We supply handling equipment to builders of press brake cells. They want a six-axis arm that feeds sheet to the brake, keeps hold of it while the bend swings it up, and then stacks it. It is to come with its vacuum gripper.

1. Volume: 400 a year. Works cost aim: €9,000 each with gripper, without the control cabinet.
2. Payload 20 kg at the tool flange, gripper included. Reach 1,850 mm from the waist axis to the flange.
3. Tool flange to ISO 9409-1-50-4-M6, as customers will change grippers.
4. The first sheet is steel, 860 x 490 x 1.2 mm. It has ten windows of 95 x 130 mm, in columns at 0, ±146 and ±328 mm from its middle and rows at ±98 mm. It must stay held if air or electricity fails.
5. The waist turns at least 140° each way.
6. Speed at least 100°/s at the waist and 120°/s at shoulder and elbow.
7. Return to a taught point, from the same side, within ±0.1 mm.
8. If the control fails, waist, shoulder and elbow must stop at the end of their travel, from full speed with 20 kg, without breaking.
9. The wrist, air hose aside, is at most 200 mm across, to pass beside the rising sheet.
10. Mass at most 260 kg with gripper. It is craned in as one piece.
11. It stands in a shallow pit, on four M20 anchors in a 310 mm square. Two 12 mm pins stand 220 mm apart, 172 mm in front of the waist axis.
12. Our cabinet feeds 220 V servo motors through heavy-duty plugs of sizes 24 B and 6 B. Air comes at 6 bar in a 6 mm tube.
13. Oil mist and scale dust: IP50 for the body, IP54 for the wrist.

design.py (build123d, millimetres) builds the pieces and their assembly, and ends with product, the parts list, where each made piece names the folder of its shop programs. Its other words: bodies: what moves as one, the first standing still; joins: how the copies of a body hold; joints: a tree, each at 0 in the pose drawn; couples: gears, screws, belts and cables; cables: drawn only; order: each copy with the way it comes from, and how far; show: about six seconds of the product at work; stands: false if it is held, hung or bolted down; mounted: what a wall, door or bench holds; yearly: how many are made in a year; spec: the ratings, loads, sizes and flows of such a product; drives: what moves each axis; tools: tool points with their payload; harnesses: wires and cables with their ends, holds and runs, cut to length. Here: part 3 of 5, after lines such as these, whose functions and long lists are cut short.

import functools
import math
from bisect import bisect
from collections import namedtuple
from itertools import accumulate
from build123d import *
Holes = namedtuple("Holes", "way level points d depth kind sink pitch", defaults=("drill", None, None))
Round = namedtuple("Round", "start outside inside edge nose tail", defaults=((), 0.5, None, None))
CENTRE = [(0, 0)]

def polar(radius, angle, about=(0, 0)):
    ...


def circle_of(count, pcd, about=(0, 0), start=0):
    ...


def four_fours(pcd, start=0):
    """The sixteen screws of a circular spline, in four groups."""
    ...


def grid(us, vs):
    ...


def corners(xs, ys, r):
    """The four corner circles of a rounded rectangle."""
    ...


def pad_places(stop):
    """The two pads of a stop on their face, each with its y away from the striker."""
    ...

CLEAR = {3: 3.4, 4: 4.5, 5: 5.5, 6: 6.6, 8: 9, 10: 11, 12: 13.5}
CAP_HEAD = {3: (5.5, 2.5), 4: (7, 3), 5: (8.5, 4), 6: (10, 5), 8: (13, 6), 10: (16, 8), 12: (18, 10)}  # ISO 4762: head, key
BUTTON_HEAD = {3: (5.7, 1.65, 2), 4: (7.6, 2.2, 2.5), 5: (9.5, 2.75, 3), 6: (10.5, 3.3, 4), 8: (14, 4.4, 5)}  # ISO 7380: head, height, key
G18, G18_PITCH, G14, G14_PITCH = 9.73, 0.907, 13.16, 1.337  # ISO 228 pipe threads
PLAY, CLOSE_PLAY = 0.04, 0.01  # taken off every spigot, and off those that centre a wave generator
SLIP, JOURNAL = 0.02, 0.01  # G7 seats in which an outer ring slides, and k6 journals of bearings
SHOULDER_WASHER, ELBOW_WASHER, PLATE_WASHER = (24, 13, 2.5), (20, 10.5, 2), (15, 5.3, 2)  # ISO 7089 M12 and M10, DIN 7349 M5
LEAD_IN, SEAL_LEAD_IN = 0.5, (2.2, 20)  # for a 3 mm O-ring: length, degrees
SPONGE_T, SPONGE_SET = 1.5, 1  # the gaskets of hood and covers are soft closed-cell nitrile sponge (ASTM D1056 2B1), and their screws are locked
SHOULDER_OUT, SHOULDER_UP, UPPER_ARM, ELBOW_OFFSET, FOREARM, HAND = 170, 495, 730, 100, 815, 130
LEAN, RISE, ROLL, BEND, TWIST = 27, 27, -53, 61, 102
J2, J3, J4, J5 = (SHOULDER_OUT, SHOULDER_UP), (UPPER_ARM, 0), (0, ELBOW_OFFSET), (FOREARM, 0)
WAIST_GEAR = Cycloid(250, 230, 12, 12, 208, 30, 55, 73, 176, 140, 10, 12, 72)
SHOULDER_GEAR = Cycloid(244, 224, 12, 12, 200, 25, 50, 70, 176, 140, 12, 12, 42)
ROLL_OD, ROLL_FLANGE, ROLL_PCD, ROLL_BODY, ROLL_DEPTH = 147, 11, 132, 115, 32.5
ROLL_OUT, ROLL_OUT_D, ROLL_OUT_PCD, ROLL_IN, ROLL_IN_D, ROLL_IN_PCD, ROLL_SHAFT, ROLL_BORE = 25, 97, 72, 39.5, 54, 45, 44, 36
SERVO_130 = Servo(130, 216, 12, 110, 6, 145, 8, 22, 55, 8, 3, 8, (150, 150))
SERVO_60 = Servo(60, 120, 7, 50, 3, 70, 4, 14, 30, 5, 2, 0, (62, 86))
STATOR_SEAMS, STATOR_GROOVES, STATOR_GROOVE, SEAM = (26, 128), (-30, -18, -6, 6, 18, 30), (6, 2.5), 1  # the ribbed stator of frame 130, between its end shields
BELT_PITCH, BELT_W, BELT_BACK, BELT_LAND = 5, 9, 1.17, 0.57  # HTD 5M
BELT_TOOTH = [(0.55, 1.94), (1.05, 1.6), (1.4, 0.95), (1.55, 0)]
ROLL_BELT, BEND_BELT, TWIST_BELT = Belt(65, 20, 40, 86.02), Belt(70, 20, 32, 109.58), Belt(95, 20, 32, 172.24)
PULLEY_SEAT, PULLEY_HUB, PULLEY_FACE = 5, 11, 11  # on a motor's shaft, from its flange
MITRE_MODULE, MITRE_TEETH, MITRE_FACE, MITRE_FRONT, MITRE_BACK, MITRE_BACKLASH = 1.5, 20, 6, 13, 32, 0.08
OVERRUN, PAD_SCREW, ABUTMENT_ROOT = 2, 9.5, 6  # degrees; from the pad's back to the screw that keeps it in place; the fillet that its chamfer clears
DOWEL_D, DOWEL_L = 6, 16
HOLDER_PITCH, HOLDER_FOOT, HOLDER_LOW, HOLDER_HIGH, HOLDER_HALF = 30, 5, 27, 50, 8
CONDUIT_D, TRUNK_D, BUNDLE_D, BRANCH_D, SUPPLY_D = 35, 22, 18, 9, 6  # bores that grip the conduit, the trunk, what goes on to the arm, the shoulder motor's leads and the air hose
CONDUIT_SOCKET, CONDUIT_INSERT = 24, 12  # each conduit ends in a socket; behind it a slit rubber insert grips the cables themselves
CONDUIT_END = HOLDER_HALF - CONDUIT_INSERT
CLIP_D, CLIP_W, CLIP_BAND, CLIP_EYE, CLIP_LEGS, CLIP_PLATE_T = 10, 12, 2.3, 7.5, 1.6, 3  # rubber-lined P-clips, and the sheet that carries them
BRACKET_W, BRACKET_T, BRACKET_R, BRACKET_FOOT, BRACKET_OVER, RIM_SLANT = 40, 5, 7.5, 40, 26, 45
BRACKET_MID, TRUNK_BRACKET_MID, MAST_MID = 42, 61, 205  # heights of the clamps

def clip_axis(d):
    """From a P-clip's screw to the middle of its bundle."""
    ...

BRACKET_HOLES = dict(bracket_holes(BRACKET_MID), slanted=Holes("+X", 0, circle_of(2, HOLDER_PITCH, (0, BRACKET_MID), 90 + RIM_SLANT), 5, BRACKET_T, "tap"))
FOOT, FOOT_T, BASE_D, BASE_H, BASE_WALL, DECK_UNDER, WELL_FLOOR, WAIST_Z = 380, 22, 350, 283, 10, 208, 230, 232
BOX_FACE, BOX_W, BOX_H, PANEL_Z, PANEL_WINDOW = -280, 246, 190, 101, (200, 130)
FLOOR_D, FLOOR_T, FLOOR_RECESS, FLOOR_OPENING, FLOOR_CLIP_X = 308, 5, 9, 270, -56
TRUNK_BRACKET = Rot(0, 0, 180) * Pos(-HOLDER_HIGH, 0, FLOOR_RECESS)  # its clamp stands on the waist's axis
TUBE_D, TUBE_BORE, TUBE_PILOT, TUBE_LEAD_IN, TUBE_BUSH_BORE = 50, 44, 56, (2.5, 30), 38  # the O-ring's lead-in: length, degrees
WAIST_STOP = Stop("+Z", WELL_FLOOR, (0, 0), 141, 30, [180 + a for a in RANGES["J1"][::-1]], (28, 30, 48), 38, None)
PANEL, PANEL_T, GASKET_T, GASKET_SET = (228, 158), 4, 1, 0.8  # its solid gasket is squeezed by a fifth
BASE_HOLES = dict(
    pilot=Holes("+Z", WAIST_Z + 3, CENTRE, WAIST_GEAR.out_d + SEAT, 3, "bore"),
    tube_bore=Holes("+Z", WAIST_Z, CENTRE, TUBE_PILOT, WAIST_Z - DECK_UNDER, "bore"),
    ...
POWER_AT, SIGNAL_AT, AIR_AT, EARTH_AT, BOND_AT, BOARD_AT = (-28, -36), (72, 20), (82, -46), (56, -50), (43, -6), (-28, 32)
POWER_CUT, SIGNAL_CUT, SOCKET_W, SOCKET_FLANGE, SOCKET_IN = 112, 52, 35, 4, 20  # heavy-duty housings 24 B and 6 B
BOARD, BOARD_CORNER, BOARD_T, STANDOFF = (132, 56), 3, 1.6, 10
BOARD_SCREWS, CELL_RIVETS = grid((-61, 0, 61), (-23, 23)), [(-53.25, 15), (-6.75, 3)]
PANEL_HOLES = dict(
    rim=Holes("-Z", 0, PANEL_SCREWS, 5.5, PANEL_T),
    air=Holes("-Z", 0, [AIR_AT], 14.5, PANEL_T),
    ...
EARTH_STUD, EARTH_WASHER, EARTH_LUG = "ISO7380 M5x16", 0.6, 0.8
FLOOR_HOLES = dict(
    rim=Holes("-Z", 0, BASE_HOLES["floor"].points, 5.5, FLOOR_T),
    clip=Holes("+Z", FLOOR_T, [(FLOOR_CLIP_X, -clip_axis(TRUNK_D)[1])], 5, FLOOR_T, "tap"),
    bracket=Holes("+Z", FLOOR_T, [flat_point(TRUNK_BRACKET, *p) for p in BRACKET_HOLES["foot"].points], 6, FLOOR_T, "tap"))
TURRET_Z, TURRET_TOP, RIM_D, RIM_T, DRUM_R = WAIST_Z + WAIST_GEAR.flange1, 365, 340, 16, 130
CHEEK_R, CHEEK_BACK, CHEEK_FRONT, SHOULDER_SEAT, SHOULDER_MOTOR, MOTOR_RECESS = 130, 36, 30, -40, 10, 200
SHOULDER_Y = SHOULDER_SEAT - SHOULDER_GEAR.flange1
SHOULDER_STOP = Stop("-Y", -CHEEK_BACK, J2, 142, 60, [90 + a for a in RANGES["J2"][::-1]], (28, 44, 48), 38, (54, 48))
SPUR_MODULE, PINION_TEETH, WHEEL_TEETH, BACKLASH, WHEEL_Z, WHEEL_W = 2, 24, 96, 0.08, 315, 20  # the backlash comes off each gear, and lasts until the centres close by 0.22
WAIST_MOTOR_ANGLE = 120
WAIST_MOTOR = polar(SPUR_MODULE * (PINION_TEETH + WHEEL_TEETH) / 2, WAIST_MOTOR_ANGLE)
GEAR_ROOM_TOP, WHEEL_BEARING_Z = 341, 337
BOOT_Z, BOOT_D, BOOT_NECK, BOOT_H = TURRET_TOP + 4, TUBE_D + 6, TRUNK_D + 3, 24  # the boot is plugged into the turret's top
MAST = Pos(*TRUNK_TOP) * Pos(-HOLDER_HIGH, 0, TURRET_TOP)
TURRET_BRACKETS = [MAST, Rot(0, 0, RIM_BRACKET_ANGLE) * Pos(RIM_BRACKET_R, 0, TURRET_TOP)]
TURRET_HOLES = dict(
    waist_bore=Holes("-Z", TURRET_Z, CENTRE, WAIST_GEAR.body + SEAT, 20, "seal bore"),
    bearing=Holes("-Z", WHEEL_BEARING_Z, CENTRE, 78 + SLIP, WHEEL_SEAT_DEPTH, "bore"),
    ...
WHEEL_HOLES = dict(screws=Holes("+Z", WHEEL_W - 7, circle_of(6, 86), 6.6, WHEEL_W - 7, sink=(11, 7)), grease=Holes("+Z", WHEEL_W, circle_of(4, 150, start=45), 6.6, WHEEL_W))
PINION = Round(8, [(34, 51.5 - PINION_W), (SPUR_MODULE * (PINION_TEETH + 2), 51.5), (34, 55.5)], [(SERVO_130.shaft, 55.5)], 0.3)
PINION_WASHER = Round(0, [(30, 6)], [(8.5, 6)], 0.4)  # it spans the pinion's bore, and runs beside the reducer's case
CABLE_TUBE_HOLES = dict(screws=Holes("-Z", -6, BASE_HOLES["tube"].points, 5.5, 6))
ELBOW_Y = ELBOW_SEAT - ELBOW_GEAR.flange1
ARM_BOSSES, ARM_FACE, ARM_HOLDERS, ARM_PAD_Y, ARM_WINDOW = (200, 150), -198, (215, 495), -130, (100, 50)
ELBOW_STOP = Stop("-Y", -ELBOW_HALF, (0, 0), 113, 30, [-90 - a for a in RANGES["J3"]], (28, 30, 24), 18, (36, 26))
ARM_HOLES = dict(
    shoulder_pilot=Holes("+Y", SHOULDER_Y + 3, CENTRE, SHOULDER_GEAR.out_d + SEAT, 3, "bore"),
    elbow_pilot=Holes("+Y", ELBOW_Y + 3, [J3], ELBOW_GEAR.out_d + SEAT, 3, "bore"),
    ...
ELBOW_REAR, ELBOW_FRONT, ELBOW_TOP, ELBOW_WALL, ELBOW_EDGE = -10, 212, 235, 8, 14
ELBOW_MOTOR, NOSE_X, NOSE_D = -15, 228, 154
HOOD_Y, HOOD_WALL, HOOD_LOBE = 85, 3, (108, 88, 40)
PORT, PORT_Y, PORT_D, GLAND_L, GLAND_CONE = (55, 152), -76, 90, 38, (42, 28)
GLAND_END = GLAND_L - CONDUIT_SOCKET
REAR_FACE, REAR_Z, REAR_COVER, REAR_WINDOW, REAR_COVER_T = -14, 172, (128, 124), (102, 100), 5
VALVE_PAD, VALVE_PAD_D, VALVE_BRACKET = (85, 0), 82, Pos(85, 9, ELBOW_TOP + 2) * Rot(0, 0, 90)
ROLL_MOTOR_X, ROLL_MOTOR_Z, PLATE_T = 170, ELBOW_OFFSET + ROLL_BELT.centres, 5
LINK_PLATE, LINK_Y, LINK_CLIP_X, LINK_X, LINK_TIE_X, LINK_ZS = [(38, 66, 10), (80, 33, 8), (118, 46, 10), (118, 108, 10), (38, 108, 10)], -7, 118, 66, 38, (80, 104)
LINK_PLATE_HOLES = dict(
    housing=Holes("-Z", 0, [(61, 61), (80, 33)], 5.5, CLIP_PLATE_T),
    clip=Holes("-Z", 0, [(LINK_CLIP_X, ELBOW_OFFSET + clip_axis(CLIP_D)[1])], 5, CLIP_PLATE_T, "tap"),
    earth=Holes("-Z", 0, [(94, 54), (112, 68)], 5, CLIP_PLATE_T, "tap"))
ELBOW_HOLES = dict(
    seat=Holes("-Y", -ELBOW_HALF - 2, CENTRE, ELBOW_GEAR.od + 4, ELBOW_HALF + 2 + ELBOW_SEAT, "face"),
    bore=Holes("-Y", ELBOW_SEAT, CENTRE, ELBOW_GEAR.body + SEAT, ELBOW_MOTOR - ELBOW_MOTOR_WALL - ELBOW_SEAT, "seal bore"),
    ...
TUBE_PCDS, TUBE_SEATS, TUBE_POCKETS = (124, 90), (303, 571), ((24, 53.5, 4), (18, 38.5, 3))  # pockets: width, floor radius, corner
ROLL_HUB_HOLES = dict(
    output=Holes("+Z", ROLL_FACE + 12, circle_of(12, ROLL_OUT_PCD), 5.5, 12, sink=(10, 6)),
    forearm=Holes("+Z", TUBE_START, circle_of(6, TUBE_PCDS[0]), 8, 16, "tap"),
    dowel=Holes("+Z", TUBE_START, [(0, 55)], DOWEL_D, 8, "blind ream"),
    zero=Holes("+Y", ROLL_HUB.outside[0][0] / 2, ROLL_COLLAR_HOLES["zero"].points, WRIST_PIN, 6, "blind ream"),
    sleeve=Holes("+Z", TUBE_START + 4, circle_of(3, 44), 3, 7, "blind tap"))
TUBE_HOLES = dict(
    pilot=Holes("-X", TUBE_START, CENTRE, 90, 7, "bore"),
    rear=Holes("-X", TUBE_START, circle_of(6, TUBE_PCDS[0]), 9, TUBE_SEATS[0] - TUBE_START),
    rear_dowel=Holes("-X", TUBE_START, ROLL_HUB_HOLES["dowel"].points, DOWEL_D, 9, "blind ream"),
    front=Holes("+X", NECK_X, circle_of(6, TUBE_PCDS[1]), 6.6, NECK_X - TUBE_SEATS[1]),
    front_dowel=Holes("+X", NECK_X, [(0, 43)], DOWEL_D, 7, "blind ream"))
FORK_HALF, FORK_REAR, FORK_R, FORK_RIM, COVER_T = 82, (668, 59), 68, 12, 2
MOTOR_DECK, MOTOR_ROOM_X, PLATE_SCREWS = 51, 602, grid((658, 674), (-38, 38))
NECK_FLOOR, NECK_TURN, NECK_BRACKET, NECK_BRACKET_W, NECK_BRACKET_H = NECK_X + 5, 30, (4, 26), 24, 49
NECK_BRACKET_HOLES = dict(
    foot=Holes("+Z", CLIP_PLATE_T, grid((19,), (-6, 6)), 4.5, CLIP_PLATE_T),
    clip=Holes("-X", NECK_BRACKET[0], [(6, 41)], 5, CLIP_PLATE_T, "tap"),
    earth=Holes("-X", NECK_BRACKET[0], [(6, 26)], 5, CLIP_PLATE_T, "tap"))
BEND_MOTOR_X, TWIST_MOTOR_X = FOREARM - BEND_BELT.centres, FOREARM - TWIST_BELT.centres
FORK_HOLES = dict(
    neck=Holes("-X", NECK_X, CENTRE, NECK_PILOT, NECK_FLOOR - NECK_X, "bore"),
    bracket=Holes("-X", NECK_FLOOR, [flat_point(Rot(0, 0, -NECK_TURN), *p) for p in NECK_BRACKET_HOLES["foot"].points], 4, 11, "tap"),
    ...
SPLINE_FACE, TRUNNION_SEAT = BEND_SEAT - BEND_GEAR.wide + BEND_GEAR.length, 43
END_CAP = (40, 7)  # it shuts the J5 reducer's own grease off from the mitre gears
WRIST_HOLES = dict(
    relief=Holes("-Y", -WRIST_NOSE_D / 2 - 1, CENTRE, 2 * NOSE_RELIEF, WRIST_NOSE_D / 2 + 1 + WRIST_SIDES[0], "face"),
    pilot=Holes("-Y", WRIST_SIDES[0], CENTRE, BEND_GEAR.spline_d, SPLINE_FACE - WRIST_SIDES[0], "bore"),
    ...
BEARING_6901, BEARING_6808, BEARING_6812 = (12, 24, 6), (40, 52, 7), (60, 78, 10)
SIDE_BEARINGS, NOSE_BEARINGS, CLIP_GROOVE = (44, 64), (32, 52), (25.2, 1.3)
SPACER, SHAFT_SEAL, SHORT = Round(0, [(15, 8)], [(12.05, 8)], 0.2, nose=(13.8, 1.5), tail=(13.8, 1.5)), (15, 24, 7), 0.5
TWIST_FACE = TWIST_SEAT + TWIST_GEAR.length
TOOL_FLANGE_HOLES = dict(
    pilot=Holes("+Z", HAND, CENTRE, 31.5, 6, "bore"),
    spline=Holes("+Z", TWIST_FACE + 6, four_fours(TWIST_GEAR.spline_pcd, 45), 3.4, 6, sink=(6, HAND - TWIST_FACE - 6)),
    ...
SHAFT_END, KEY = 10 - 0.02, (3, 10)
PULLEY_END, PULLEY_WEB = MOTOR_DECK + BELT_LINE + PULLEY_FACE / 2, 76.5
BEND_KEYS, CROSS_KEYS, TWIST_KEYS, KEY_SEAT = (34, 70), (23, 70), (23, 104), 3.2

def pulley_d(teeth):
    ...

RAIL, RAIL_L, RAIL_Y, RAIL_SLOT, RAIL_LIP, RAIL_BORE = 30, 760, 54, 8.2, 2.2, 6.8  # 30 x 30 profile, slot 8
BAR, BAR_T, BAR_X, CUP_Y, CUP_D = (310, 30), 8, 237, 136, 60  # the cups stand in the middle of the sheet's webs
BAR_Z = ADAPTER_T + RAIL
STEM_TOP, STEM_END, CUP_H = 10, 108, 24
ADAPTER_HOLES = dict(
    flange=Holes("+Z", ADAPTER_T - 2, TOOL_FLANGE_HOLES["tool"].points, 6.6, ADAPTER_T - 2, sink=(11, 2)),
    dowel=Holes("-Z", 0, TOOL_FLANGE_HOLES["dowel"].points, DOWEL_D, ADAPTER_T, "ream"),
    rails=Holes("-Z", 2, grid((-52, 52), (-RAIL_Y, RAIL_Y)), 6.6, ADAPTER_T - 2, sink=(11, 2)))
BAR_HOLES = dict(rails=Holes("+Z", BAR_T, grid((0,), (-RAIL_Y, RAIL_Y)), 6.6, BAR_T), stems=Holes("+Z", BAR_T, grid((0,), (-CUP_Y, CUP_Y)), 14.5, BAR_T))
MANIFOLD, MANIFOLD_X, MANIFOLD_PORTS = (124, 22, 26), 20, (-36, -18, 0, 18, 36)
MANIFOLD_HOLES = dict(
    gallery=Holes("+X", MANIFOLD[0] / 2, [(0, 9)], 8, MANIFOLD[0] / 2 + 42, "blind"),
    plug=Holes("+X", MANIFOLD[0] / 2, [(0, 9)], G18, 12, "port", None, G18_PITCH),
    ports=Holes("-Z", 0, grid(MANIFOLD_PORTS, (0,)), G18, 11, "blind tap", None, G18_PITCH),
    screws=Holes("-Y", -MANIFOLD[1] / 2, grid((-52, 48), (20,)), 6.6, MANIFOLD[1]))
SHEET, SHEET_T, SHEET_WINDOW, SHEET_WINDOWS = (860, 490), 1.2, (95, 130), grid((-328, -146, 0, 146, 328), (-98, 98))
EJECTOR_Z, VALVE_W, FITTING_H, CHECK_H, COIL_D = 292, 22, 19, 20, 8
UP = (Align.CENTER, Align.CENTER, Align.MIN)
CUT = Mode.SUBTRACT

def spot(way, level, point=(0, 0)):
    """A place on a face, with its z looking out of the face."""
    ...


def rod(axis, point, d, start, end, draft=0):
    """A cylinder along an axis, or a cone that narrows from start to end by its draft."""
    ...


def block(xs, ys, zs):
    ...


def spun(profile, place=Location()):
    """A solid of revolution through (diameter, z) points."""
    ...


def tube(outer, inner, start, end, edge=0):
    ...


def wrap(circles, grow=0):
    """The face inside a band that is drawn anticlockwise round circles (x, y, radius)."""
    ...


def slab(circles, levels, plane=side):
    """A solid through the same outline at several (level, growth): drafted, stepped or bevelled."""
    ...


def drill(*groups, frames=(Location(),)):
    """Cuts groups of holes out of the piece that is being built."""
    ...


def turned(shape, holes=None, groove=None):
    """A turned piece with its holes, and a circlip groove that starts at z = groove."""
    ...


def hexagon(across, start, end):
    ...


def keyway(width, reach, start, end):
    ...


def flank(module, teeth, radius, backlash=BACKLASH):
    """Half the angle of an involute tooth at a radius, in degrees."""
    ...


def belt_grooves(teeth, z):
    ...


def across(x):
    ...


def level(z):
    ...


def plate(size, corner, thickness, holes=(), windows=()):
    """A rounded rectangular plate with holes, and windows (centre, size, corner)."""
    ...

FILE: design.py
def rail_outline():
    half, mouth = RAIL / 2, RAIL_SLOT / 2
    slot = [(half, -half + 1.5), (half, -mouth), (half - RAIL_LIP, -mouth), (half - RAIL_LIP, -8.2), (half - 5, -8.2), (half - 9, -4.2)]
    one_side = slot + [(x, -y) for x, y in slot[::-1]] + [(half - 0.45, half - 0.45)]
    return [(c * x - s * y, s * x + c * y) for c, s in ((1, 0), (0, 1), (-1, 0), (0, -1)) for x, y in one_side]


def make_rail():
    with BuildPart() as rail:
        with BuildSketch(Plane.YZ):
            Polygon(*rail_outline(), align=None)
            Circle(RAIL_BORE / 2, mode=CUT)
        extrude(amount=RAIL_L / 2, both=True)
    return rail.part


def make_cross_bar():
    return plate(BAR[::-1], 4, BAR_T, BAR_HOLES.values())


def make_manifold():
    with BuildPart() as manifold:
        Box(*MANIFOLD, align=UP)
        drill(*MANIFOLD_HOLES.values())
    return manifold.part


def make_sheet_blank():
    return plate(SHEET, 3, SHEET_T, windows=[(centre, SHEET_WINDOW, 10) for centre in SHEET_WINDOWS])


# ---- Bought drive units
def case_holes(g):
    return Holes("-Z", g.flange0, circle_of(g.screws, g.pcd, start=180 / g.screws), CLEAR[g.m], g.flange1 - g.flange0)


def carrier_holes(g):
    return Holes("-Z", 0, circle_of(g.out_screws, g.out_pcd, start=180 / g.out_screws), g.out_m, 22, "tap")


def cycloid_case(g):
    """Pin ring and outer races of the main bearings, with an O-ring groove in the spigot."""
    with BuildPart() as case:
        add(turned(Round(5, [(g.body - PLAY, g.flange0), (g.od, g.flange1), (g.body - PLAY, g.length)], [(g.out_d + 0.1, g.length)])))
        add(rod("Z", (0, 0), g.out_d + 12.1, 15, g.length - 10), mode=CUT)
        add(tube(g.body + 1, g.body - 5, g.flange1 + 2, g.flange1 + 6), mode=CUT)
        drill(case_holes(g))
    return case.part


def cycloid_carrier(g):
    """The output carrier with its cranks and discs."""
    with BuildPart() as carrier:
        add(turned(Round(0, [(g.out_d - PLAY, 15.05), (g.out_d + 12, g.length - 10.05), (g.out_d - PLAY, g.length)], [(g.bore, g.length)])))
        add(tube(g.out_pcd - 22.2, g.out_pcd - 27.8, 0, 1.6), mode=CUT)  # the O-ring lies inside the screws
        drill(carrier_holes(g), Holes("-Z", 0, [(g.out_pcd / 2, 0)], DOWEL_D + 0.04, 10))
    return carrier.part


def input_gear(g, motor):
    seat, top = 44.5, 45 + motor.shaft_l - motor.pilot_h - 2
    with BuildPart() as gear:
        add(turned(Round(9, [(24, 36), (g.bore - 0.8, top)], [(CLEAR[motor.end_m], seat), (motor.shaft, top)])))
        add(keyway(motor.key_w, motor.shaft / 2 + motor.key_h + 0.3, seat, top), mode=CUT)
    return gear.part


CENTRE_GEAR_HOLES = Holes("+Z", WHEEL_Z - WAIST_Z, WHEEL_HOLES["screws"].points, 6, 8, "tap")


def make_centre_gear():
    face, journal = WHEEL_Z - WAIST_Z, WHEEL_BEARING_Z - WAIST_Z
    shape = Round(45, [(WAIST_GEAR.bore - 0.1, face - 8), (104, face), (66 - PLAY, journal), (BEARING_6812[0] + JOURNAL, journal + 10)], [(TUBE_D + 3, journal + 10)])
    return turned(shape, dict(wheel=CENTRE_GEAR_HOLES))


ROLL_CASE_HOLES = Holes("+Z", ROLL_FLANGE, circle_of(12, ROLL_PCD), 5.5, ROLL_FLANGE)
ROLL_OUTPUT_HOLES = Holes("+Z", ROLL_OUT, circle_of(12, ROLL_OUT_PCD), 5, 10, "tap")
ROLL_INPUT_HOLES = Holes("-Z", -ROLL_IN, circle_of(6, ROLL_IN_PCD), 4, 8, "tap")


def make_roll_case():
    shape = Round(2.5 - ROLL_DEPTH, [(ROLL_BODY - PLAY, 0), (ROLL_OD, ROLL_FLANGE), (ROLL_BODY, ROLL_OUT - 4)], [(ROLL_SHAFT + 0.1, 2), (ROLL_OUT_D + 0.1, ROLL_OUT - 4)])
    return turned(shape, dict(flange=ROLL_CASE_HOLES))


def make_roll_output():
    return turned(Round(2.1, [(ROLL_OUT_D - PLAY, ROLL_OUT)], [(ROLL_SHAFT + 0.9, ROLL_OUT)]), dict(face=ROLL_OUTPUT_HOLES))


def make_roll_input():
    return turned(Round(-ROLL_IN, [(ROLL_IN_D - PLAY, 2.4 - ROLL_DEPTH), (ROLL_SHAFT, ROLL_OUT - 1)], [(ROLL_BORE, ROLL_OUT - 1)]), dict(end=ROLL_INPUT_HOLES))


def spline_holes(g, start):
    return Holes("+Z", g.length, four_fours(g.spline_pcd, start), g.m, 9, "tap")


def hat_ring(g):
    """The outer ring of the crossed roller bearing, with the hat-shaped flexspline."""
    with BuildPart() as ring:
        add(tube(g.od - PLAY, g.cup_d, 0, g.wide, LEAD_IN))
        add(tube(g.spline_d + 0.1, g.cup_d + 2, 3, g.wide), mode=CUT)
        add(tube(g.spline_d + 6.1, g.cup_d + 2, 8, 14), mode=CUT)
        add(tube(g.cup_d + 2, g.cup_d, 0, g.length - 1))
        drill(Holes("+Z", g.wide, circle_of(12, g.pcd, start=15), CLEAR[g.m], g.wide))
    return ring.part


def hat_spline(g, start):
    with BuildPart() as spline:
        add(tube(g.spline_d - PLAY, g.cup_d + 2.4, 3.5, g.length, LEAD_IN))
        add(tube(g.spline_d + 6, g.cup_d + 3, 8.05, 13.95))
        drill(spline_holes(g, start))
    return spline.part


def wave_generator(g):
    with BuildPart() as wave:
        add(turned(Round(g.length - 15, [(20, g.length - 10), (g.cup_d - 0.2, g.length - 1)], [(10, g.length - 1)])))
        add(keyway(KEY[0], KEY_SEAT + KEY[0] + 0.2, 0, g.length), mode=CUT)
    return wave.part


def servo_holes(s):
    return Holes("-Z", -s.flange, circle_of(4, s.pcd, start=45), CLEAR[s.m], s.flange)


def servo_sockets(s):
    """Mouth and way out of the power socket and of the encoder socket."""
    if s.frame == 60:
        return [((4, 35.5, -z), (-1, 0, 0)) for z in s.sockets]
    return [((way * (s.frame / 6 + 1), s.frame / 2 + s.frame / 10 + 4, -z), (0, 0, 1)) for way, z in zip((-1, 1), s.sockets)]


def servo_case(s):
    """Flange, stator and brake with room for the screws at the corners, encoder cap and sockets."""
    cap, notch = s.length / 5 if s.frame > 60 else 10, s.pcd / math.sqrt(8) - CAP_HEAD[s.m][0] / 2 - 0.7
    with BuildPart() as case:
        with BuildSketch():
            Rectangle(s.frame, s.frame)
            Circle(s.pcd / 2 + 1.25 * s.m, mode=Mode.INTERSECT)
        extrude(amount=-s.flange)
        with BuildSketch(level(-s.flange)) as stator:
            Rectangle(s.frame, 2 * notch)
            Rectangle(2 * notch, s.frame)
            fillet(stator.vertices(), s.frame / 25)
        extrude(amount=s.flange + cap - s.length)
        if s == SERVO_130:
            (wide, deep), outline = STATOR_GROOVE, stator.sketch_local.face().outer_wire()
            add([Rot(0, 0, 90 * k) * block((s.frame / 2 - deep, s.frame), (y - wide / 2, y + wide / 2), [-z for z in STATOR_SEAMS]) for k in range(4) for y in STATOR_GROOVES], mode=CUT)
            for z in STATOR_SEAMS:
                extrude(level(-z) * Face(outline.offset_2d(SEAM), [outline.offset_2d(-SEAM)]), SEAM / 2, both=True, mode=CUT)
        add(spun([(0, cap - s.length), (0.8 * s.frame, cap - s.length), (0.78 * s.frame, 3 - s.length), (0.78 * s.frame - 6, -s.length), (0, -s.length)]))
        add(spun([(0, 0), (s.pilot - PLAY, 0), (s.pilot - PLAY, s.pilot_h - LEAD_IN), (s.pilot - PLAY - 2 * LEAD_IN, s.pilot_h), (0, s.pilot_h)]))
        add(rod("Z", (0, 0), s.shaft + 3.1, -40, s.pilot_h), mode=CUT)
        for (x, y, z), _ in servo_sockets(s):
            if s.frame == 60:
                add(block((x, x + 16), (s.frame / 2, y + 5.5), (z - 8, z + 8)))
            else:
                add([rod("Z", (x, y), s.frame / 10 + 12, z - 22, z), block((x - 8, x + 8), (s.frame / 2, y), (z - 20, z - 0.5))])
        if s.frame > 60:
            add(tube(s.pilot + 7.8, s.pilot + 2.2, -1.6, 0), mode=CUT)
        drill(servo_holes(s))
    return case.part


def shaft_tap(s):
    return Holes("+Z", s.shaft_l, CENTRE, s.end_m, 20, "tap")


def servo_shaft(s):
    with BuildPart() as shaft:
        add(turned(Round(-39.9, [(s.shaft + 3, s.pilot_h + 2), (s.shaft - 0.02, s.shaft_l)])))
        with BuildSketch(across(0)):
            with Locations((0, (s.shaft_l + s.pilot_h + 2) / 2)):
                SlotOverall(s.shaft_l - s.pilot_h - 5, s.key_w, rotation=90)
        extrude(amount=s.shaft / 2 + s.key_h)
        if s.end_m:
            drill(shaft_tap(s))
    return shaft.part


PULLEY_SET_SCREW = Holes("+Y", 12.5, [(0, PULLEY_SEAT + 7)], 4, 6, "tap")


def make_motor_pulley():
    face, teeth = PULLEY_SEAT + PULLEY_HUB + 1, ROLL_BELT.driver
    with BuildPart() as pulley:
        add([rod("Z", (0, 0), 25, PULLEY_SEAT, face), rod("Z", (0, 0), pulley_d(teeth), face, face + PULLEY_FACE)])
        extrude(belt_grooves(teeth, face), PULLEY_FACE, mode=CUT)
        add([rod("Z", (0, 0), 35, z, z + 1) for z in (face - 1, face + PULLEY_FACE)])
        add([rod("Z", (0, 0), SERVO_60.shaft, 0, 40), keyway(SERVO_60.key_w, 9.3, 0, 40)], mode=CUT)
        drill(PULLEY_SET_SCREW)
    return pulley.part


def belt_shape(b):
    r1, r2 = (n * BELT_PITCH / (2 * math.pi) for n in (b.driver, b.driven))
    lean = math.asin((r1 - r2) / b.centres)
    return r1, r2, lean, b.centres * math.cos(lean)


def belt_point(b, s, h):
    """The point s along the loop from the top of the driver, h outside the pitch line."""
    r1, r2, a, run = belt_shape(b)
    if s < run:
        return (r1 + h) * math.sin(a) + s * math.cos(a), (r1 + h) * math.cos(a) - s * math.sin(a)
    if (s := s - run) < r2 * (math.pi - 2 * a):
        return polar(r2 + h, 90 - math.degrees(a + s / r2), (b.centres, 0))
    if (s := s - r2 * (math.pi - 2 * a)) < run:
        return b.centres + (r2 + h) * math.sin(a) - s * math.cos(a), -(r2 + h) * math.cos(a) - s * math.sin(a)
    return polar(r1 + h, math.degrees(a - (s - run) / r1) - 90)


def belt_phases(b):
    """The turns at which a groove of the driver and of the driven pulley meets a tooth of the belt."""
    r1, r2, a, run = belt_shape(b)
    return Rot(0, 0, 90 - math.degrees(a - BELT_PITCH / 2 / r1)), Rot(0, 0, 90 - math.degrees(a + (BELT_PITCH / 2 - run) % BELT_PITCH / r2))


def timing_belt(b):
    r1, r2, _, _ = belt_shape(b)
    tooth = [(-u, depth) for u, depth in BELT_TOOTH[::-1]] + BELT_TOOTH
    with BuildPart() as belt:
        with BuildSketch():
            add(wrap([(0, 0, r1), (b.centres, 0, r2)], BELT_BACK))
            Polygon(*[belt_point(b, (k + 0.5) * BELT_PITCH + u, 0.03 - BELT_LAND - depth) for k in range(b.teeth) for u, depth in tooth], align=None, mode=CUT)
        extrude(amount=BELT_W / 2, both=True)
    return belt.part


def make_mitre_gear():
    """A straight bevel gear for shafts at right angles, the apex of its cones at the origin."""
    pitch_r, half = MITRE_MODULE * MITRE_TEETH / 2, math.sqrt(0.5)
    toe, virtual = 1 - MITRE_FACE * half / pitch_r, pitch_r / half
    tip, root = ((2 * (pitch_r + h * half), pitch_r - h * half) for h in (MITRE_MODULE, -1.6 * MITRE_MODULE))
    gap = []
    for way, heights in ((-1, (1.4, 0.5, 0, -0.5, -1.25)), (1, (-1.25, -0.5, 0, 0.5, 1.4))):
        for h in heights:
            r = virtual + h * MITRE_MODULE
            along, aside = polar(r, way * (180 * half / MITRE_TEETH - flank(MITRE_MODULE, MITRE_TEETH / half, r, MITRE_BACKLASH)))
            gap.append(Vector(pitch_r + (along - virtual) * half, aside, pitch_r - (along - virtual) * half))
    cutter = Solid.make_loft([Wire.make_polygon([p * f for p in gap]) for f in (toe - 0.03, 1.03)], ruled=True)
    with BuildPart() as gear:
        add(spun([(10, MITRE_FRONT), (15, MITRE_FRONT), (15, root[1] * toe), (root[0] * toe, root[1] * toe), (tip[0] * toe, tip[1] * toe), tip, root, (24, 18), (24, 28),
                  (15.5, 28), (15.5, MITRE_BACK), (11, MITRE_BACK), (10, MITRE_BACK - LEAD_IN)]))
        add([Rot(0, 0, 360 * k / MITRE_TEETH) * cutter for k in range(MITRE_TEETH)], mode=CUT)
        add(keyway(KEY[0], KEY_SEAT + KEY[0] + 0.2, 0, MITRE_BACK), mode=CUT)
    return gear.part


# ---- Standard parts
@functools.cache
def screw(size):
    standard, thread = size.split()
    d, length = map(int, thread[1:].split("x"))
    with BuildPart() as bolt:
        if standard == "ISO4762":
            (head, key), high = CAP_HEAD[d], d
            add(rod("Z", (0, 0), head, 0, high))
        else:
            head, high, key = BUTTON_HEAD[d]
            add(spun([(0, 0), (head, 0), (head, 0.2 * high), (0.82 * head, 0.68 * high), (0.55 * head, high), (0, high)]))
        add(rod("Z", (0, 0), d, 0, -length))
        add(hexagon(key, 0.45 * high, high), mode=CUT)
    return bolt.part


def ring(outer, inner, high, edge=0):
    with BuildPart() as piece:
        add(turned(Round(0, [(outer, high)], [(inner, high)], edge)) if edge else tube(outer, inner, 0, high))
    return piece.part


def bearing(size, track=0):
    """Inner and outer ring; where only the balls hold the outer one, they are drawn as a band that stands in its track."""
    bore, outside, wide = size
    race = bore + 0.32 * (outside - bore)
    with BuildPart() as inner:
        add(ring(race, bore, wide, 0.3))
        if track:
            add(tube(race + 2 * track, race, wide / 4, 3 * wide / 4))
    with BuildPart() as outer:
        add(ring(outside, race + 0.1, wide, 0.3))
        if track:
            add(tube(race + 2 * track + 0.1, race, wide / 4 - 0.04, 3 * wide / 4 + 0.04), mode=CUT)
    return inner.part, outer.part


def o_ring(bore, cord):
    with BuildPart() as seal:
        Torus((bore + cord) / 2, cord / 2)
    return seal.part


def make_tube_seal():
    with BuildPart() as seal:
        add(spun([(72, 0), (72, 8), (69, 8), (69, 2), (56, 2), (56, 7), (52, 7), (TUBE_D, 5.5), (52, 3), (TUBE_D, 0.5), (52, 0)]))
    return seal.part


def make_shaft_seal():
    d, outside, wide = SHAFT_SEAL
    with BuildPart() as seal:
        add(spun([(outside, 0), (outside, wide), (outside - 2.5, wide), (outside - 2.5, 1.5), (d + 4, 1.5), (d + 4, wide - 1), (d + 1.5, wide - 1), (d, wide - 2), (d + 1.5, 0)]))
    return seal.part


def make_end_cap():
    return turned(Round(0, [END_CAP], [(END_CAP[0] - 5, END_CAP[1] - 2)]))


def make_tube_bush():
    with BuildPart() as bush:
        add([tube(TUBE_BORE + 0.1, TUBE_BUSH_BORE, -12, 0), tube(TUBE_D - 2, TUBE_BUSH_BORE, 0, 4)])
        fillet(bush.edges().filter_by(GeomType.CIRCLE).group_by(Axis.Z)[-1].sort_by(SortBy.RADIUS)[0], 4)
        chamfer(bush.edges().filter_by(GeomType.CIRCLE).group_by(Axis.Z)[0], 1)
    return bush.part


def make_waist_boot():
    """It closes the cable tube's mouth round the trunk, which turns freely in its neck"""
    with BuildPart() as boot:
        add(spun([(BOOT_D + 0.4, -8), (BOOT_D + 0.4, 0), (BOOT_D + 7, 0), (BOOT_D + 7, 3), (BOOT_D + 1, 3), (BOOT_D + 1, 11), (BOOT_NECK + 5, BOOT_H - 4), (BOOT_NECK + 5, BOOT_H),
                  (BOOT_NECK, BOOT_H), (BOOT_NECK, BOOT_H - 6), (TUBE_D + 2, 9), (TUBE_D + 2, -8)]))
    return boot.part


def p_clip(d):
    _, y, z = clip_axis(d)
    with BuildPart() as clip:
        add([rod("X", (y, z), 2 * z, -CLIP_W / 2, CLIP_W / 2), block((-CLIP_W / 2, CLIP_W / 2), (y, 6), (0, CLIP_LEGS))])
        add([rod("X", (y, z), d, -CLIP_W, CLIP_W), rod("Z", (0, 0), 5.3, 0, CLIP_LEGS)], mode=CUT)
    return clip.part


def make_circlip():
    with BuildPart() as clip:
        add(tube(CLIP_GROOVE[0], 20.4, 0, 1.2))
        add(keyway(5, 15, 0, 1.2), mode=CUT)
    return clip.part


def make_key():
    with BuildPart() as key:
        with BuildSketch(across(KEY_SEAT)):
            SlotOverall(KEY[1], KEY[0], rotation=90)
        extrude(amount=KEY[0])
    return key.part


def make_set_screw():
    with BuildPart() as piece:
        add(rod("Z", (0, 0), 4, 0, -5))
        add(hexagon(2, -2, 0), mode=CUT)
    return piece.part


def make_dowel():
    return turned(Round(0, [(DOWEL_D, DOWEL_L)]))


def buffer(stop):
    wide, long, high = stop.pad
    with BuildPart() as pad:
        add(plate((wide, long), 2, high, [Holes("+Z", stop.seat, [(0, long / 2 - PAD_SCREW)], CLEAR[6], stop.seat, sink=(11, high - stop.seat))]))
        with BuildSketch(Plane.YZ):
            Polygon((long / 2 - ABUTMENT_ROOT, 0), (long / 2, 0), (long / 2, ABUTMENT_ROOT), align=None)
        extrude(amount=wide, both=True, mode=CUT)
    return pad.part


def make_taper_plug():
    with BuildPart() as plug:
        add(rod("Z", (0, 0), 10, 0, -8))
        add(hexagon(5, -4, 0), mode=CUT)
    return plug.part


def screw_plug(d):
    with BuildPart() as plug:
        add([rod("Z", (0, 0), d, 0, -6), rod("Z", (0, 0), 14, 0, 3)])
        add(hexagon(5, -1, 3), mode=CUT)
    return plug.part


HOLDER_HOLES = Holes("+Z", HOLDER_FOOT, grid((-HOLDER_PITCH / 2, HOLDER_PITCH / 2), (0,)), 5.5, HOLDER_FOOT)


def holder(bore, height):
    """A rubber-lined clamp with its ratchet lid drawn shut"""
    with BuildPart() as piece:
        add(plate((HOLDER_PITCH + 11, 22), 6, HOLDER_FOOT, [HOLDER_HOLES]))
        add([block((-HOLDER_HALF, HOLDER_HALF), (-10, 10), (1, height)), rod("X", (0, height), bore + 12, -HOLDER_HALF, HOLDER_HALF)])
        add(rod("X", (0, height), bore, -HOLDER_HALF, HOLDER_HALF), mode=CUT)
    return piece.part


def conduit_clamp(height):
    """The conduit comes from -x and ends in the socket; the cables go on through the insert"""
    mouth = CONDUIT_END - CONDUIT_SOCKET
    with BuildPart() as piece:
        add([holder(BUNDLE_D, height), spot("+X", 0, (0, height)) * tube(CONDUIT_D + 8, BUNDLE_D, mouth, HOLDER_HALF)])
        add([rod("X", (0, height), CONDUIT_D, mouth, CONDUIT_END), rod("Z", HOLDER_HOLES.points[0], 11, HOLDER_FOOT, height + CONDUIT_D)], mode=CUT)
    return piece.part


GLAND_HOLES = Holes("+Z", 5, circle_of(4, 72, start=45), 5.5, 5)


def make_conduit_gland():
    inside = [(42, GLAND_END - CONDUIT_INSERT), (BUNDLE_D, GLAND_END), (CONDUIT_D, GLAND_L)]
    return turned(Round(0, [(PORT_D, 5), (60, GLAND_L)], inside, 1, GLAND_CONE), dict(flange=GLAND_HOLES))


def grommet(bore):
    with BuildPart() as piece:
        add([tube(13, bore, 0, REAR_COVER_T), tube(14.6, bore, -2, 0), tube(18, bore, REAR_COVER_T, REAR_COVER_T + 2)])
    return piece.part


def socket_holes(cut):
    return Holes("-Z", -SOCKET_FLANGE, grid((-cut / 2 - 9, cut / 2 + 9), (-16, 16)), 4.5, SOCKET_FLANGE)


def panel_socket(cut):
    """A heavy-duty bulkhead housing with its insert and locking pins"""
    with BuildPart() as socket:
        add(block((-cut / 2 - 14, cut / 2 + 14), (-21.5, 21.5), (-SOCKET_FLANGE, 0)))
        add(slab(corners((-cut / 2 - 4, cut / 2 + 4), (-21, 21), 5), [(-28, 0), (-SOCKET_FLANGE, 0)], level))
        add([rod("Y", (x, -18), 5, -26, 26) for x in (-cut / 4, cut / 4)])
        add(block((-cut / 2, cut / 2), (-17, 17), (-28, -12)), mode=CUT)
        add(block((2 - cut / 2, cut / 2 - 2), (-16.5, 16.5), (0, SOCKET_IN)))
        drill(socket_holes(cut))
    return socket.part


def make_standoff():
    with BuildPart() as standoff:
        add([hexagon(5.5, 0, STANDOFF), rod("Z", (0, 0), 3, 0, -4)])
        add(rod("Z", (0, 0), 3, STANDOFF - 7, STANDOFF), mode=CUT)
    return standoff.part


def nut(d, across_flats, high):
    with BuildPart() as piece:
        add(hexagon(across_flats, 0, high))
        add(rod("Z", (0, 0), d, 0, high), mode=CUT)
    return piece.part


def make_bulkhead_fitting():
    with BuildPart() as fitting:
        add([hexagon(17, -6, 0), rod("Z", (0, 0), 14, 0, 14), rod("Z", (0, 0), 11.5, -16, 20)])
        add(rod("Z", (0, 0), SUPPLY_D, -16, 20), mode=CUT)
    return fitting.part


def push_fitting(hose, flats, d=G18, long=6):
    with BuildPart() as fitting:
        add([rod("Z", (0, 0), d, 0, -long), hexagon(flats, 0, 5), rod("Z", (0, 0), hose + 5.8, 0, 16.5), rod("Z", (0, 0), hose + 4, 0, FITTING_H)])
        add([rod("Z", (0, 0), hose, 2, FITTING_H), rod("Z", (0, 0), hose - 1.5, -long, 2)], mode=CUT)
    return fitting.part


def make_slot_nut():
    with BuildPart() as piece:
        with BuildSketch(Plane.YZ):
            Polygon((-3.9, 1.2), (-3.9, 0), (-6.75, 0), (-6.75, -3), (-4, -6), (4, -6), (6.75, -3), (6.75, 0), (3.9, 0), (3.9, 1.2), align=None)
        extrude(amount=8, both=True)
        add(rod("Z", (0, 0), 6, -6, 2), mode=CUT)
    return piece.part


# ---- Bought vacuum parts
def port(way, at, point, d=G18, pitch=G18_PITCH, depth=8):
    return Holes(way, at, [point], d, depth, "tap", None, pitch)


VALVE_SCREWS = Holes("+Y", VALVE_W / 2, [(0, ELBOW_TOP + 2 + z - EJECTOR_Z) for _, z in BRACKET_HOLES["holder"].points], 5.5, VALVE_W)
VALVE_PORTS = [*(port("-X", -15, (0, z), G14, G14_PITCH, 10) for z in (0, -28)), port("+Y", VALVE_W / 2, (0, -13))]  # ejector, supply, release
EJECTOR_PORT = port("+Z", 20, (-66, 0))
CHECK_PORTS = [port("+Z", CHECK_H, (0, 0), depth=7), port("+Y", 13, (0, 7.5))]  # cups, release
FILTER_PORTS = [port("+Z", 38, (0, 0)), port("-Y", -13, (0, 20))]
STEM_PORTS = [port("-Z", STEM_TOP, (0, 0)), port("+Z", STEM_END, (0, 0), G14, G14_PITCH, 11)]


def make_valve_body():
    with BuildPart() as valve:
        add(slab(corners((-15, 15), (-VALVE_W / 2, VALVE_W / 2), 2), [(-42, 0), (26, 0)], level))
        drill(VALVE_SCREWS, *VALVE_PORTS)
    return valve.part


def make_valve_coil():
    with BuildPart() as coil:
        add([slab(corners((-15, 15), (-VALVE_W / 2, VALVE_W / 2), 4), [(26, 0), (60, 0)], level), rod("Z", (0, 0), 14, 60, 67), block((-38, -15), (-10, 10), (32, 58))])
    return coil.part


def make_ejector():
    with BuildPart() as ejector:
        add(spun([(0, -8), (G14, -8), (G14, 0), (17, 0), (17, 46), (22, 50), (33, 72), (33, 128), (26, 142), (14, 144), (14, 152), (19, 154), (17, 195), (0, 195)], spot("-X", 0)))
        add(rod("Z", EJECTOR_PORT.points[0], 20, 0, EJECTOR_PORT.level))
        add([rod("X", (0, 0), 5, 8, -195), rod("Z", EJECTOR_PORT.points[0], 4.5, 0, 20)], mode=CUT)
        drill(EJECTOR_PORT)
    return ejector.part


def make_non_return_valve():
    with BuildPart() as piece:
        add([rod("Z", (0, 0), G18, 0, -6), slab(corners((-11, 11), (-11, 13), 3), [(0, 0), (CHECK_H, 0)], level)])
        add(rod("Z", (0, 0), 5, -6, CHECK_H), mode=CUT)
        drill(*CHECK_PORTS)
    return piece.part


def make_vacuum_filter():
    with BuildPart() as piece:
        add([rod("Z", (0, 0), G18, 0, -6), slab(corners((-13, 13), (-13, 13), 5), [(0, 0), (38, 0)], level)])
        add([rod("Z", (0, 0), 5, -6, 38), rod("Y", (0, 20), 4.5, 0, -13)], mode=CUT)
        drill(*FILTER_PORTS)
    return piece.part


def make_vacuum_switch():
    with BuildPart() as switch:
        add([rod("Z", (0, 0), G18, 0, -6), hexagon(13, 0, 7), slab(corners((-10, 10), (-10, 10), 3), [(7, 0), (40, 0), (42, -2)], level)])
    return switch.part


def make_stem_guide():
    with BuildPart() as guide:
        add([rod("Z", (0, 0), 14, STEM_TOP + 14, 74), hexagon(19, BAR_Z + BAR_T, BAR_Z + BAR_T + 6)])
        add(rod("Z", (0, 0), 10.1, 0, STEM_END), mode=CUT)
    return guide.part

def make_stem_plunger():
    with BuildPart() as plunger:
        add([rod("Z", (0, 0), 10, STEM_TOP, STEM_END), rod("Z", (0, 0), 12.8, STEM_TOP, STEM_TOP + 14), hexagon(19, STEM_END - 14, STEM_END)])
        add(rod("Z", (0, 0), 5, 0, STEM_END), mode=CUT)
        drill(*STEM_PORTS)
    return plunger.part


def make_cup_fitting():
    with BuildPart() as fitting:
        add([rod("Z", (0, 0), G14, 0, -9.5), hexagon(17, 0, 6), rod("Z", (0, 0), 11, 6, 14), rod("Z", (0, 0), 13, 14, 16)])
        add(rod("Z", (0, 0), 6, -10, 16), mode=CUT)
    return fitting.part


def make_cup():
    with BuildPart() as cup:
        add(spun([(11, 6), (24, 6), (28, 11), (46, 14), (CUP_D, CUP_H - 1), (CUP_D, CUP_H), (CUP_D - 4, CUP_H), (40, CUP_H - 5), (13, CUP_H - 5), (13, 14), (11, 14)]))
    return cup.part


HOME = Location()
UPPER = Pos(SHOULDER_OUT, 0, SHOULDER_UP) * Rot(0, -90 - LEAN, 0)
ELBOW = UPPER * Pos(UPPER_ARM, 0, 0) * Rot(0, 90 + LEAN - RISE, 0)
FORE = ELBOW * Pos(0, 0, ELBOW_OFFSET) * Rot(ROLL, 0, 0)
WRIST = FORE * Pos(FOREARM, 0, 0) * Rot(0, -BEND, 0)
NOSE = WRIST * spot("+X", 0)
FLANGE = NOSE * Rot(0, 0, TWIST - 90)
TOOL = FLANGE * Pos(0, 0, HAND)
FLIP = Rot(180, 0, 0)

# ---- Frames of the units
AT_PANEL = spot("+X", BOX_FACE - GASKET_SET - PANEL_T, (0, PANEL_Z))
AT_BOARD = AT_PANEL * Pos(*BOARD_AT, PANEL_T + STANDOFF)
AT_POWER, AT_SIGNAL = AT_PANEL * Pos(*POWER_AT), AT_PANEL * Pos(*SIGNAL_AT) * Rot(0, 0, 90)
AT_FLOOR = Pos(0, 0, FLOOR_RECESS - FLOOR_T)
AT_WAIST, AT_TUBE = Pos(0, 0, WAIST_Z), Pos(0, 0, BASE_HOLES["tube"].level)
AT_WAIST_MOTOR = Pos(*WAIST_MOTOR, TURRET_TOP) * Rot(0, 0, WAIST_MOTOR_ANGLE + 180) * FLIP
AT_PINION = AT_WAIST_MOTOR * Rot(0, 0, 180 / PINION_TEETH)
AT_SHOULDER, AT_SHOULDER_OUT = spot("+Y", SHOULDER_Y, J2), UPPER * spot("+Y", SHOULDER_Y)
AT_SHOULDER_MOTOR, AT_SHOULDER_SHAFT = spot("-Y", SHOULDER_MOTOR, J2) * Rot(0, 0, 90), spot("-Y", SHOULDER_MOTOR, J2)
AT_ELBOW, AT_ELBOW_OUT = ELBOW * spot("+Y", ELBOW_Y), UPPER * spot("+Y", ELBOW_Y, J3)
AT_ELBOW_MOTOR, AT_ELBOW_SHAFT = ELBOW * spot("-Y", ELBOW_MOTOR) * Rot(0, 0, -45), ELBOW * spot("-Y", ELBOW_MOTOR)
AT_HOOD, AT_GLAND = ELBOW * spot("+Y", HOOD_Y + SPONGE_SET), ELBOW * spot("-Y", PORT_Y, PORT)
AT_REAR, AT_LINK_PLATE = ELBOW * spot("-X", REAR_FACE - SPONGE_SET, (0, REAR_Z)) * Rot(0, 0, 180), ELBOW * spot("-Y", LINK_Y)
ROLL_FIXED, ROLL_TURNS = ELBOW * spot("+X", 0, J4), FORE * spot("+X", 0)
AT_ROLL_PLATE = ELBOW * spot("+X", ROLL_MOTOR_X, (0, ROLL_MOTOR_Z))
AT_ROLL_MOTOR, AT_ROLL_BELT = AT_ROLL_PLATE * Rot(0, 0, 180), AT_ROLL_PLATE * Rot(0, 0, -90)
AT_ROLL_INPUT = ROLL_FIXED * Rot(0, 0, -90) * belt_phases(ROLL_BELT)[1]
AT_BEND_MOTOR, AT_TWIST_MOTOR = FORE * spot("-Y", -MOTOR_DECK, (BEND_MOTOR_X, 0)), FORE * spot("+Y", MOTOR_DECK, (TWIST_MOTOR_X, 0))
AT_BELT_SHAFTS = [at * belt_phases(b)[0] for at, b in ((AT_ROLL_BELT, ROLL_BELT), (AT_BEND_MOTOR, BEND_BELT), (AT_TWIST_MOTOR, TWIST_BELT))]
RIGHT, LEFT, AT_TRUNNION = FORE * spot("-Y", 0, J5), FORE * spot("+Y", 0, J5), WRIST * spot("+Y", 0)
AT_BEND_SHAFT, AT_CROSS_SHAFT = RIGHT * belt_phases(BEND_BELT)[1], LEFT * belt_phases(TWIST_BELT)[1]
MITRE_TURN = (AT_TRUNNION.inverse() * AT_CROSS_SHAFT).orientation.Z
AT_TWIST_SHAFT = NOSE * Rot(0, 0, 180 / MITRE_TEETH - MITRE_TURN)
AT_NECK = FORE * spot("-X", NECK_FLOOR) * Rot(0, 0, NECK_TURN)
AT_COVERS = [FORE * spot("-Y", -FORK_HALF), FORE * spot("+Y", FORK_HALF)]
AT_BRACKETS = [TURRET_BRACKETS[1], ELBOW * VALVE_BRACKET]
AT_TRUNK_HOLDERS = [at * Pos(0, 0, mid) * Rot(0, -90, 0) * FLIP for at, mid in ((TRUNK_BRACKET, TRUNK_BRACKET_MID), (MAST, MAST_MID))]
AT_RIM_HOLDER = TURRET_BRACKETS[1] * Pos(0, 0, BRACKET_MID) * Rot(RIM_SLANT + 180, 0, 0) * Rot(0, 90, 0)
AT_ARM_HOLDERS = [UPPER * spot("-Y", ARM_PAD_Y, (x, 0)) * Rot(0, 0, turn) for x, turn in zip(ARM_HOLDERS, (0, 180))]
AT_VALVE = ELBOW * Pos(VALVE_BRACKET.position.X, VALVE_BRACKET.position.Y + VALVE_W / 2, EJECTOR_Z)
AT_EJECTOR = AT_VALVE * Pos(VALVE_PORTS[0].level, 0, 0)
AT_CHECK = AT_EJECTOR * Pos(*EJECTOR_PORT.points[0], EJECTOR_PORT.level)
AT_FILTER = AT_CHECK * Pos(0, 0, CHECK_H)
AT_BARS = [TOOL * Pos(x, 0, BAR_Z) for x in (-BAR_X, BAR_X)]
AT_STEMS = [TOOL * Pos(*p) for p in grid((-BAR_X, BAR_X), (-CUP_Y, CUP_Y))]
AT_MANIFOLD = TOOL * Pos(MANIFOLD_X, -RAIL_Y - RAIL / 2 - MANIFOLD[1] / 2, 5)
# The three bearing pairs, each with its lip at z = 0
AT_PAIRS = [RIGHT * Pos(0, 0, SIDE_BEARINGS[0]), AT_TRUNNION * Pos(0, 0, SIDE_BEARINGS[0]), NOSE * Pos(0, 0, NOSE_BEARINGS[1]) * FLIP]
AT_SHAFT_SEALS = [AT_PAIRS[0] * Pos(0, 0, 13.5) * FLIP, AT_PAIRS[1] * Pos(0, 0, 13.5) * FLIP, AT_PAIRS[2] * Pos(0, 0, 6.5)]  # their lips look to the grease
AT_SHAFT_ENDS = [AT_BEND_SHAFT * Pos(0, 0, 1 - SPLINE_FACE) * FLIP, AT_BEND_SHAFT * Pos(0, 0, PULLEY_WEB), AT_CROSS_SHAFT * Pos(0, 0, MITRE_FRONT) * FLIP,
                 AT_CROSS_SHAFT * Pos(0, 0, PULLEY_WEB), AT_TWIST_SHAFT * Pos(0, 0, MITRE_FRONT) * FLIP, AT_TWIST_SHAFT * Pos(0, 0, TWIST_FACE - 1)]


def seats(frame, holes, lift=0):
    """The mouths of a group of holes, lifted by what lies on them."""
    return [frame * spot(holes.way, holes.level, p) * Pos(0, 0, lift) for p in holes.points]


AT_BUFFERS = [[frame * spot(stop.way, stop.level) * place for place in pad_places(stop)] for frame, stop in ((HOME, WAIST_STOP), (HOME, SHOULDER_STOP), (ELBOW, ELBOW_STOP))]
AT_TAPER_PLUGS = seats(HOME, BASE_HOLES["drain"], 1.5) + seats(WRIST, WRIST_HOLES["drain"]) + seats(WRIST, WRIST_HOLES["fill"])
AT_CLIPS = [seats(AT_LINK_PLATE, LINK_PLATE_HOLES["clip"])[0], seats(AT_NECK, NECK_BRACKET_HOLES["clip"])[0] * Rot(0, 0, -90)]
AT_FLOOR_CLIP, AT_CHEEK_CLIP = seats(AT_FLOOR, FLOOR_HOLES["clip"])[0], seats(HOME, TURRET_HOLES["clip"])[0] * Rot(0, 0, -90)
# The earth lugs' seats: two studs on the panel, the site's screw, then turret, upper arm, two on the elbow, and the forearm
AT_EARTHS = [*(AT_PANEL * Pos(*p, PANEL_T) for p in PANEL_HOLES["earth"].points), *(at for frame, holes in (
    (HOME, BASE_HOLES), (HOME, TURRET_HOLES), (UPPER, ARM_HOLES), (AT_LINK_PLATE, LINK_PLATE_HOLES), (AT_NECK, NECK_BRACKET_HOLES)) for at in seats(frame, holes["earth"]))]
AT_PLUGS = seats(HOME, TURRET_HOLES["waist_plugs"]) + seats(HOME, TURRET_HOLES["shoulder_plugs"]) + seats(ELBOW, ELBOW_HOLES["plugs"])
AT_DOWELS = [seats(frame, holes, -holes.depth)[0] for frame, holes in (
    (HOME, BASE_HOLES["dowel"]), (UPPER, ARM_HOLES["shoulder_dowel"]), (UPPER, ARM_HOLES["elbow_dowel"]),
    (ROLL_TURNS, ROLL_HUB_HOLES["dowel"]), (FORE, FORK_HOLES["dowel"]), (FLANGE, TOOL_FLANGE_HOLES["dowel"]))]
AT_PORTS = seats(AT_MANIFOLD, MANIFOLD_HOLES["ports"])
AT_FITTINGS = seats(AT_VALVE, VALVE_PORTS[2]) + seats(AT_CHECK, CHECK_PORTS[1]) + AT_PORTS[:2] + AT_PORTS[3:] + [seats(at, STEM_PORTS[0])[0] for at in AT_STEMS]
AT_COIL_FITTINGS = [*seats(AT_FILTER, FILTER_PORTS[1]), AT_PORTS[2]]
AT_SLOT_NUTS = [place for frame, holes in ((TOOL, ADAPTER_HOLES["rails"]), *((at, BAR_HOLES["rails"]) for at in AT_BARS), (AT_MANIFOLD, MANIFOLD_HOLES["screws"]))
                for place in seats(frame, holes, -holes.depth - RAIL_LIP)]
AT_TUBE_WASHERS = [[FORE * spot(way, x, p) for p in TUBE_HOLES[name].points] for way, x, name in zip(("+X", "-X"), TUBE_SEATS, ("rear", "front"))]

# ---- Screws: what they hold -> size, body, places
SCREWS = {
    "waist output": ("ISO4762 M12x40", "base", seats(HOME, BASE_HOLES["output"])),
    "waist buffers": ("ISO4762 M6x50", "base", seats(HOME, BASE_HOLES["buffers"], WAIST_STOP.seat)),
    "site earth": ("ISO7380 M5x10", "base", seats(HOME, BASE_HOLES["earth"], EARTH_WASHER)),
    "floor": ("ISO7380 M5x12", "base", seats(AT_FLOOR, FLOOR_HOLES["rim"])),
    "floor clip": ("ISO7380 M5x8", "base", seats(AT_FLOOR, FLOOR_HOLES["clip"], CLIP_LEGS)),
    "trunk bracket": ("ISO4762 M6x12", "base", seats(AT_FLOOR, FLOOR_HOLES["bracket"], BRACKET_T)),
    "base holder": ("ISO7380 M5x10", "base", seats(AT_TRUNK_HOLDERS[0], HOLDER_HOLES)),
    "panel": ("ISO7380 M5x12", "base", seats(AT_PANEL, PANEL_HOLES["rim"])),
    "sockets": ("ISO4762 M4x8", "base", seats(AT_PANEL, PANEL_HOLES["sockets"], SOCKET_FLANGE)),
    "board": ("ISO7380 M3x6", "base", [AT_BOARD * Pos(*p, BOARD_T) for p in BOARD_SCREWS]),
    "waist case": ("ISO4762 M12x40", "turret", seats(AT_WAIST, case_holes(WAIST_GEAR))),
    "wheel": ("ISO4762 M6x20", "J1 input", seats(Pos(0, 0, WHEEL_Z), WHEEL_HOLES["screws"])),
    "pinion": ("ISO7380 M8x25", "J1 rotor", [AT_PINION * Pos(0, 0, PINION.outside[-1][1] + PINION_WASHER.outside[-1][1])]),
    "dog keeper": ("ISO7380 M5x12", "turret", seats(HOME, TURRET_HOLES["keeper"], PLATE_WASHER[2])),
    "turret earth": ("ISO7380 M5x10", "turret", seats(HOME, TURRET_HOLES["earth"], EARTH_WASHER + EARTH_LUG)),
    "tube": ("ISO4762 M5x14", "base", seats(AT_TUBE, CABLE_TUBE_HOLES["screws"])),
    "waist motor": ("ISO4762 M8x25", "turret", seats(AT_WAIST_MOTOR, servo_holes(SERVO_130))),
    "turret brackets": ("ISO4762 M6x14", "turret", seats(HOME, TURRET_HOLES["brackets"], BRACKET_T)),
    "centre holder": ("ISO7380 M5x10", "turret", seats(AT_TRUNK_HOLDERS[1], HOLDER_HOLES)),
    "rim holder": ("ISO7380 M5x10", "turret", seats(AT_RIM_HOLDER, HOLDER_HOLES)),
    "cheek clip": ("ISO7380 M5x8", "turret", seats(HOME, TURRET_HOLES["clip"], CLIP_LEGS)),
    "shoulder case": ("ISO4762 M12x45", "turret", seats(AT_SHOULDER, case_holes(SHOULDER_GEAR))),
    "shoulder motor": ("ISO4762 M8x25", "turret", seats(AT_SHOULDER_MOTOR, servo_holes(SERVO_130))),
    "shoulder gear": ("ISO4762 M8x50", "J2 rotor", [AT_SHOULDER * Pos(0, 0, 9) * FLIP]),
    "shoulder buffers": ("ISO4762 M6x50", "turret", seats(HOME, TURRET_HOLES["buffers"], SHOULDER_STOP.seat)),
    "shoulder output": ("ISO4762 M12x40", "upper arm", seats(UPPER, ARM_HOLES["shoulder"], SHOULDER_WASHER[2])),
    "elbow output": ("ISO4762 M10x30", "upper arm", seats(UPPER, ARM_HOLES["elbow"], ELBOW_WASHER[2])),
    "arm holders": ("ISO7380 M5x12", "upper arm", seats(UPPER, ARM_HOLES["holders"], HOLDER_FOOT)),
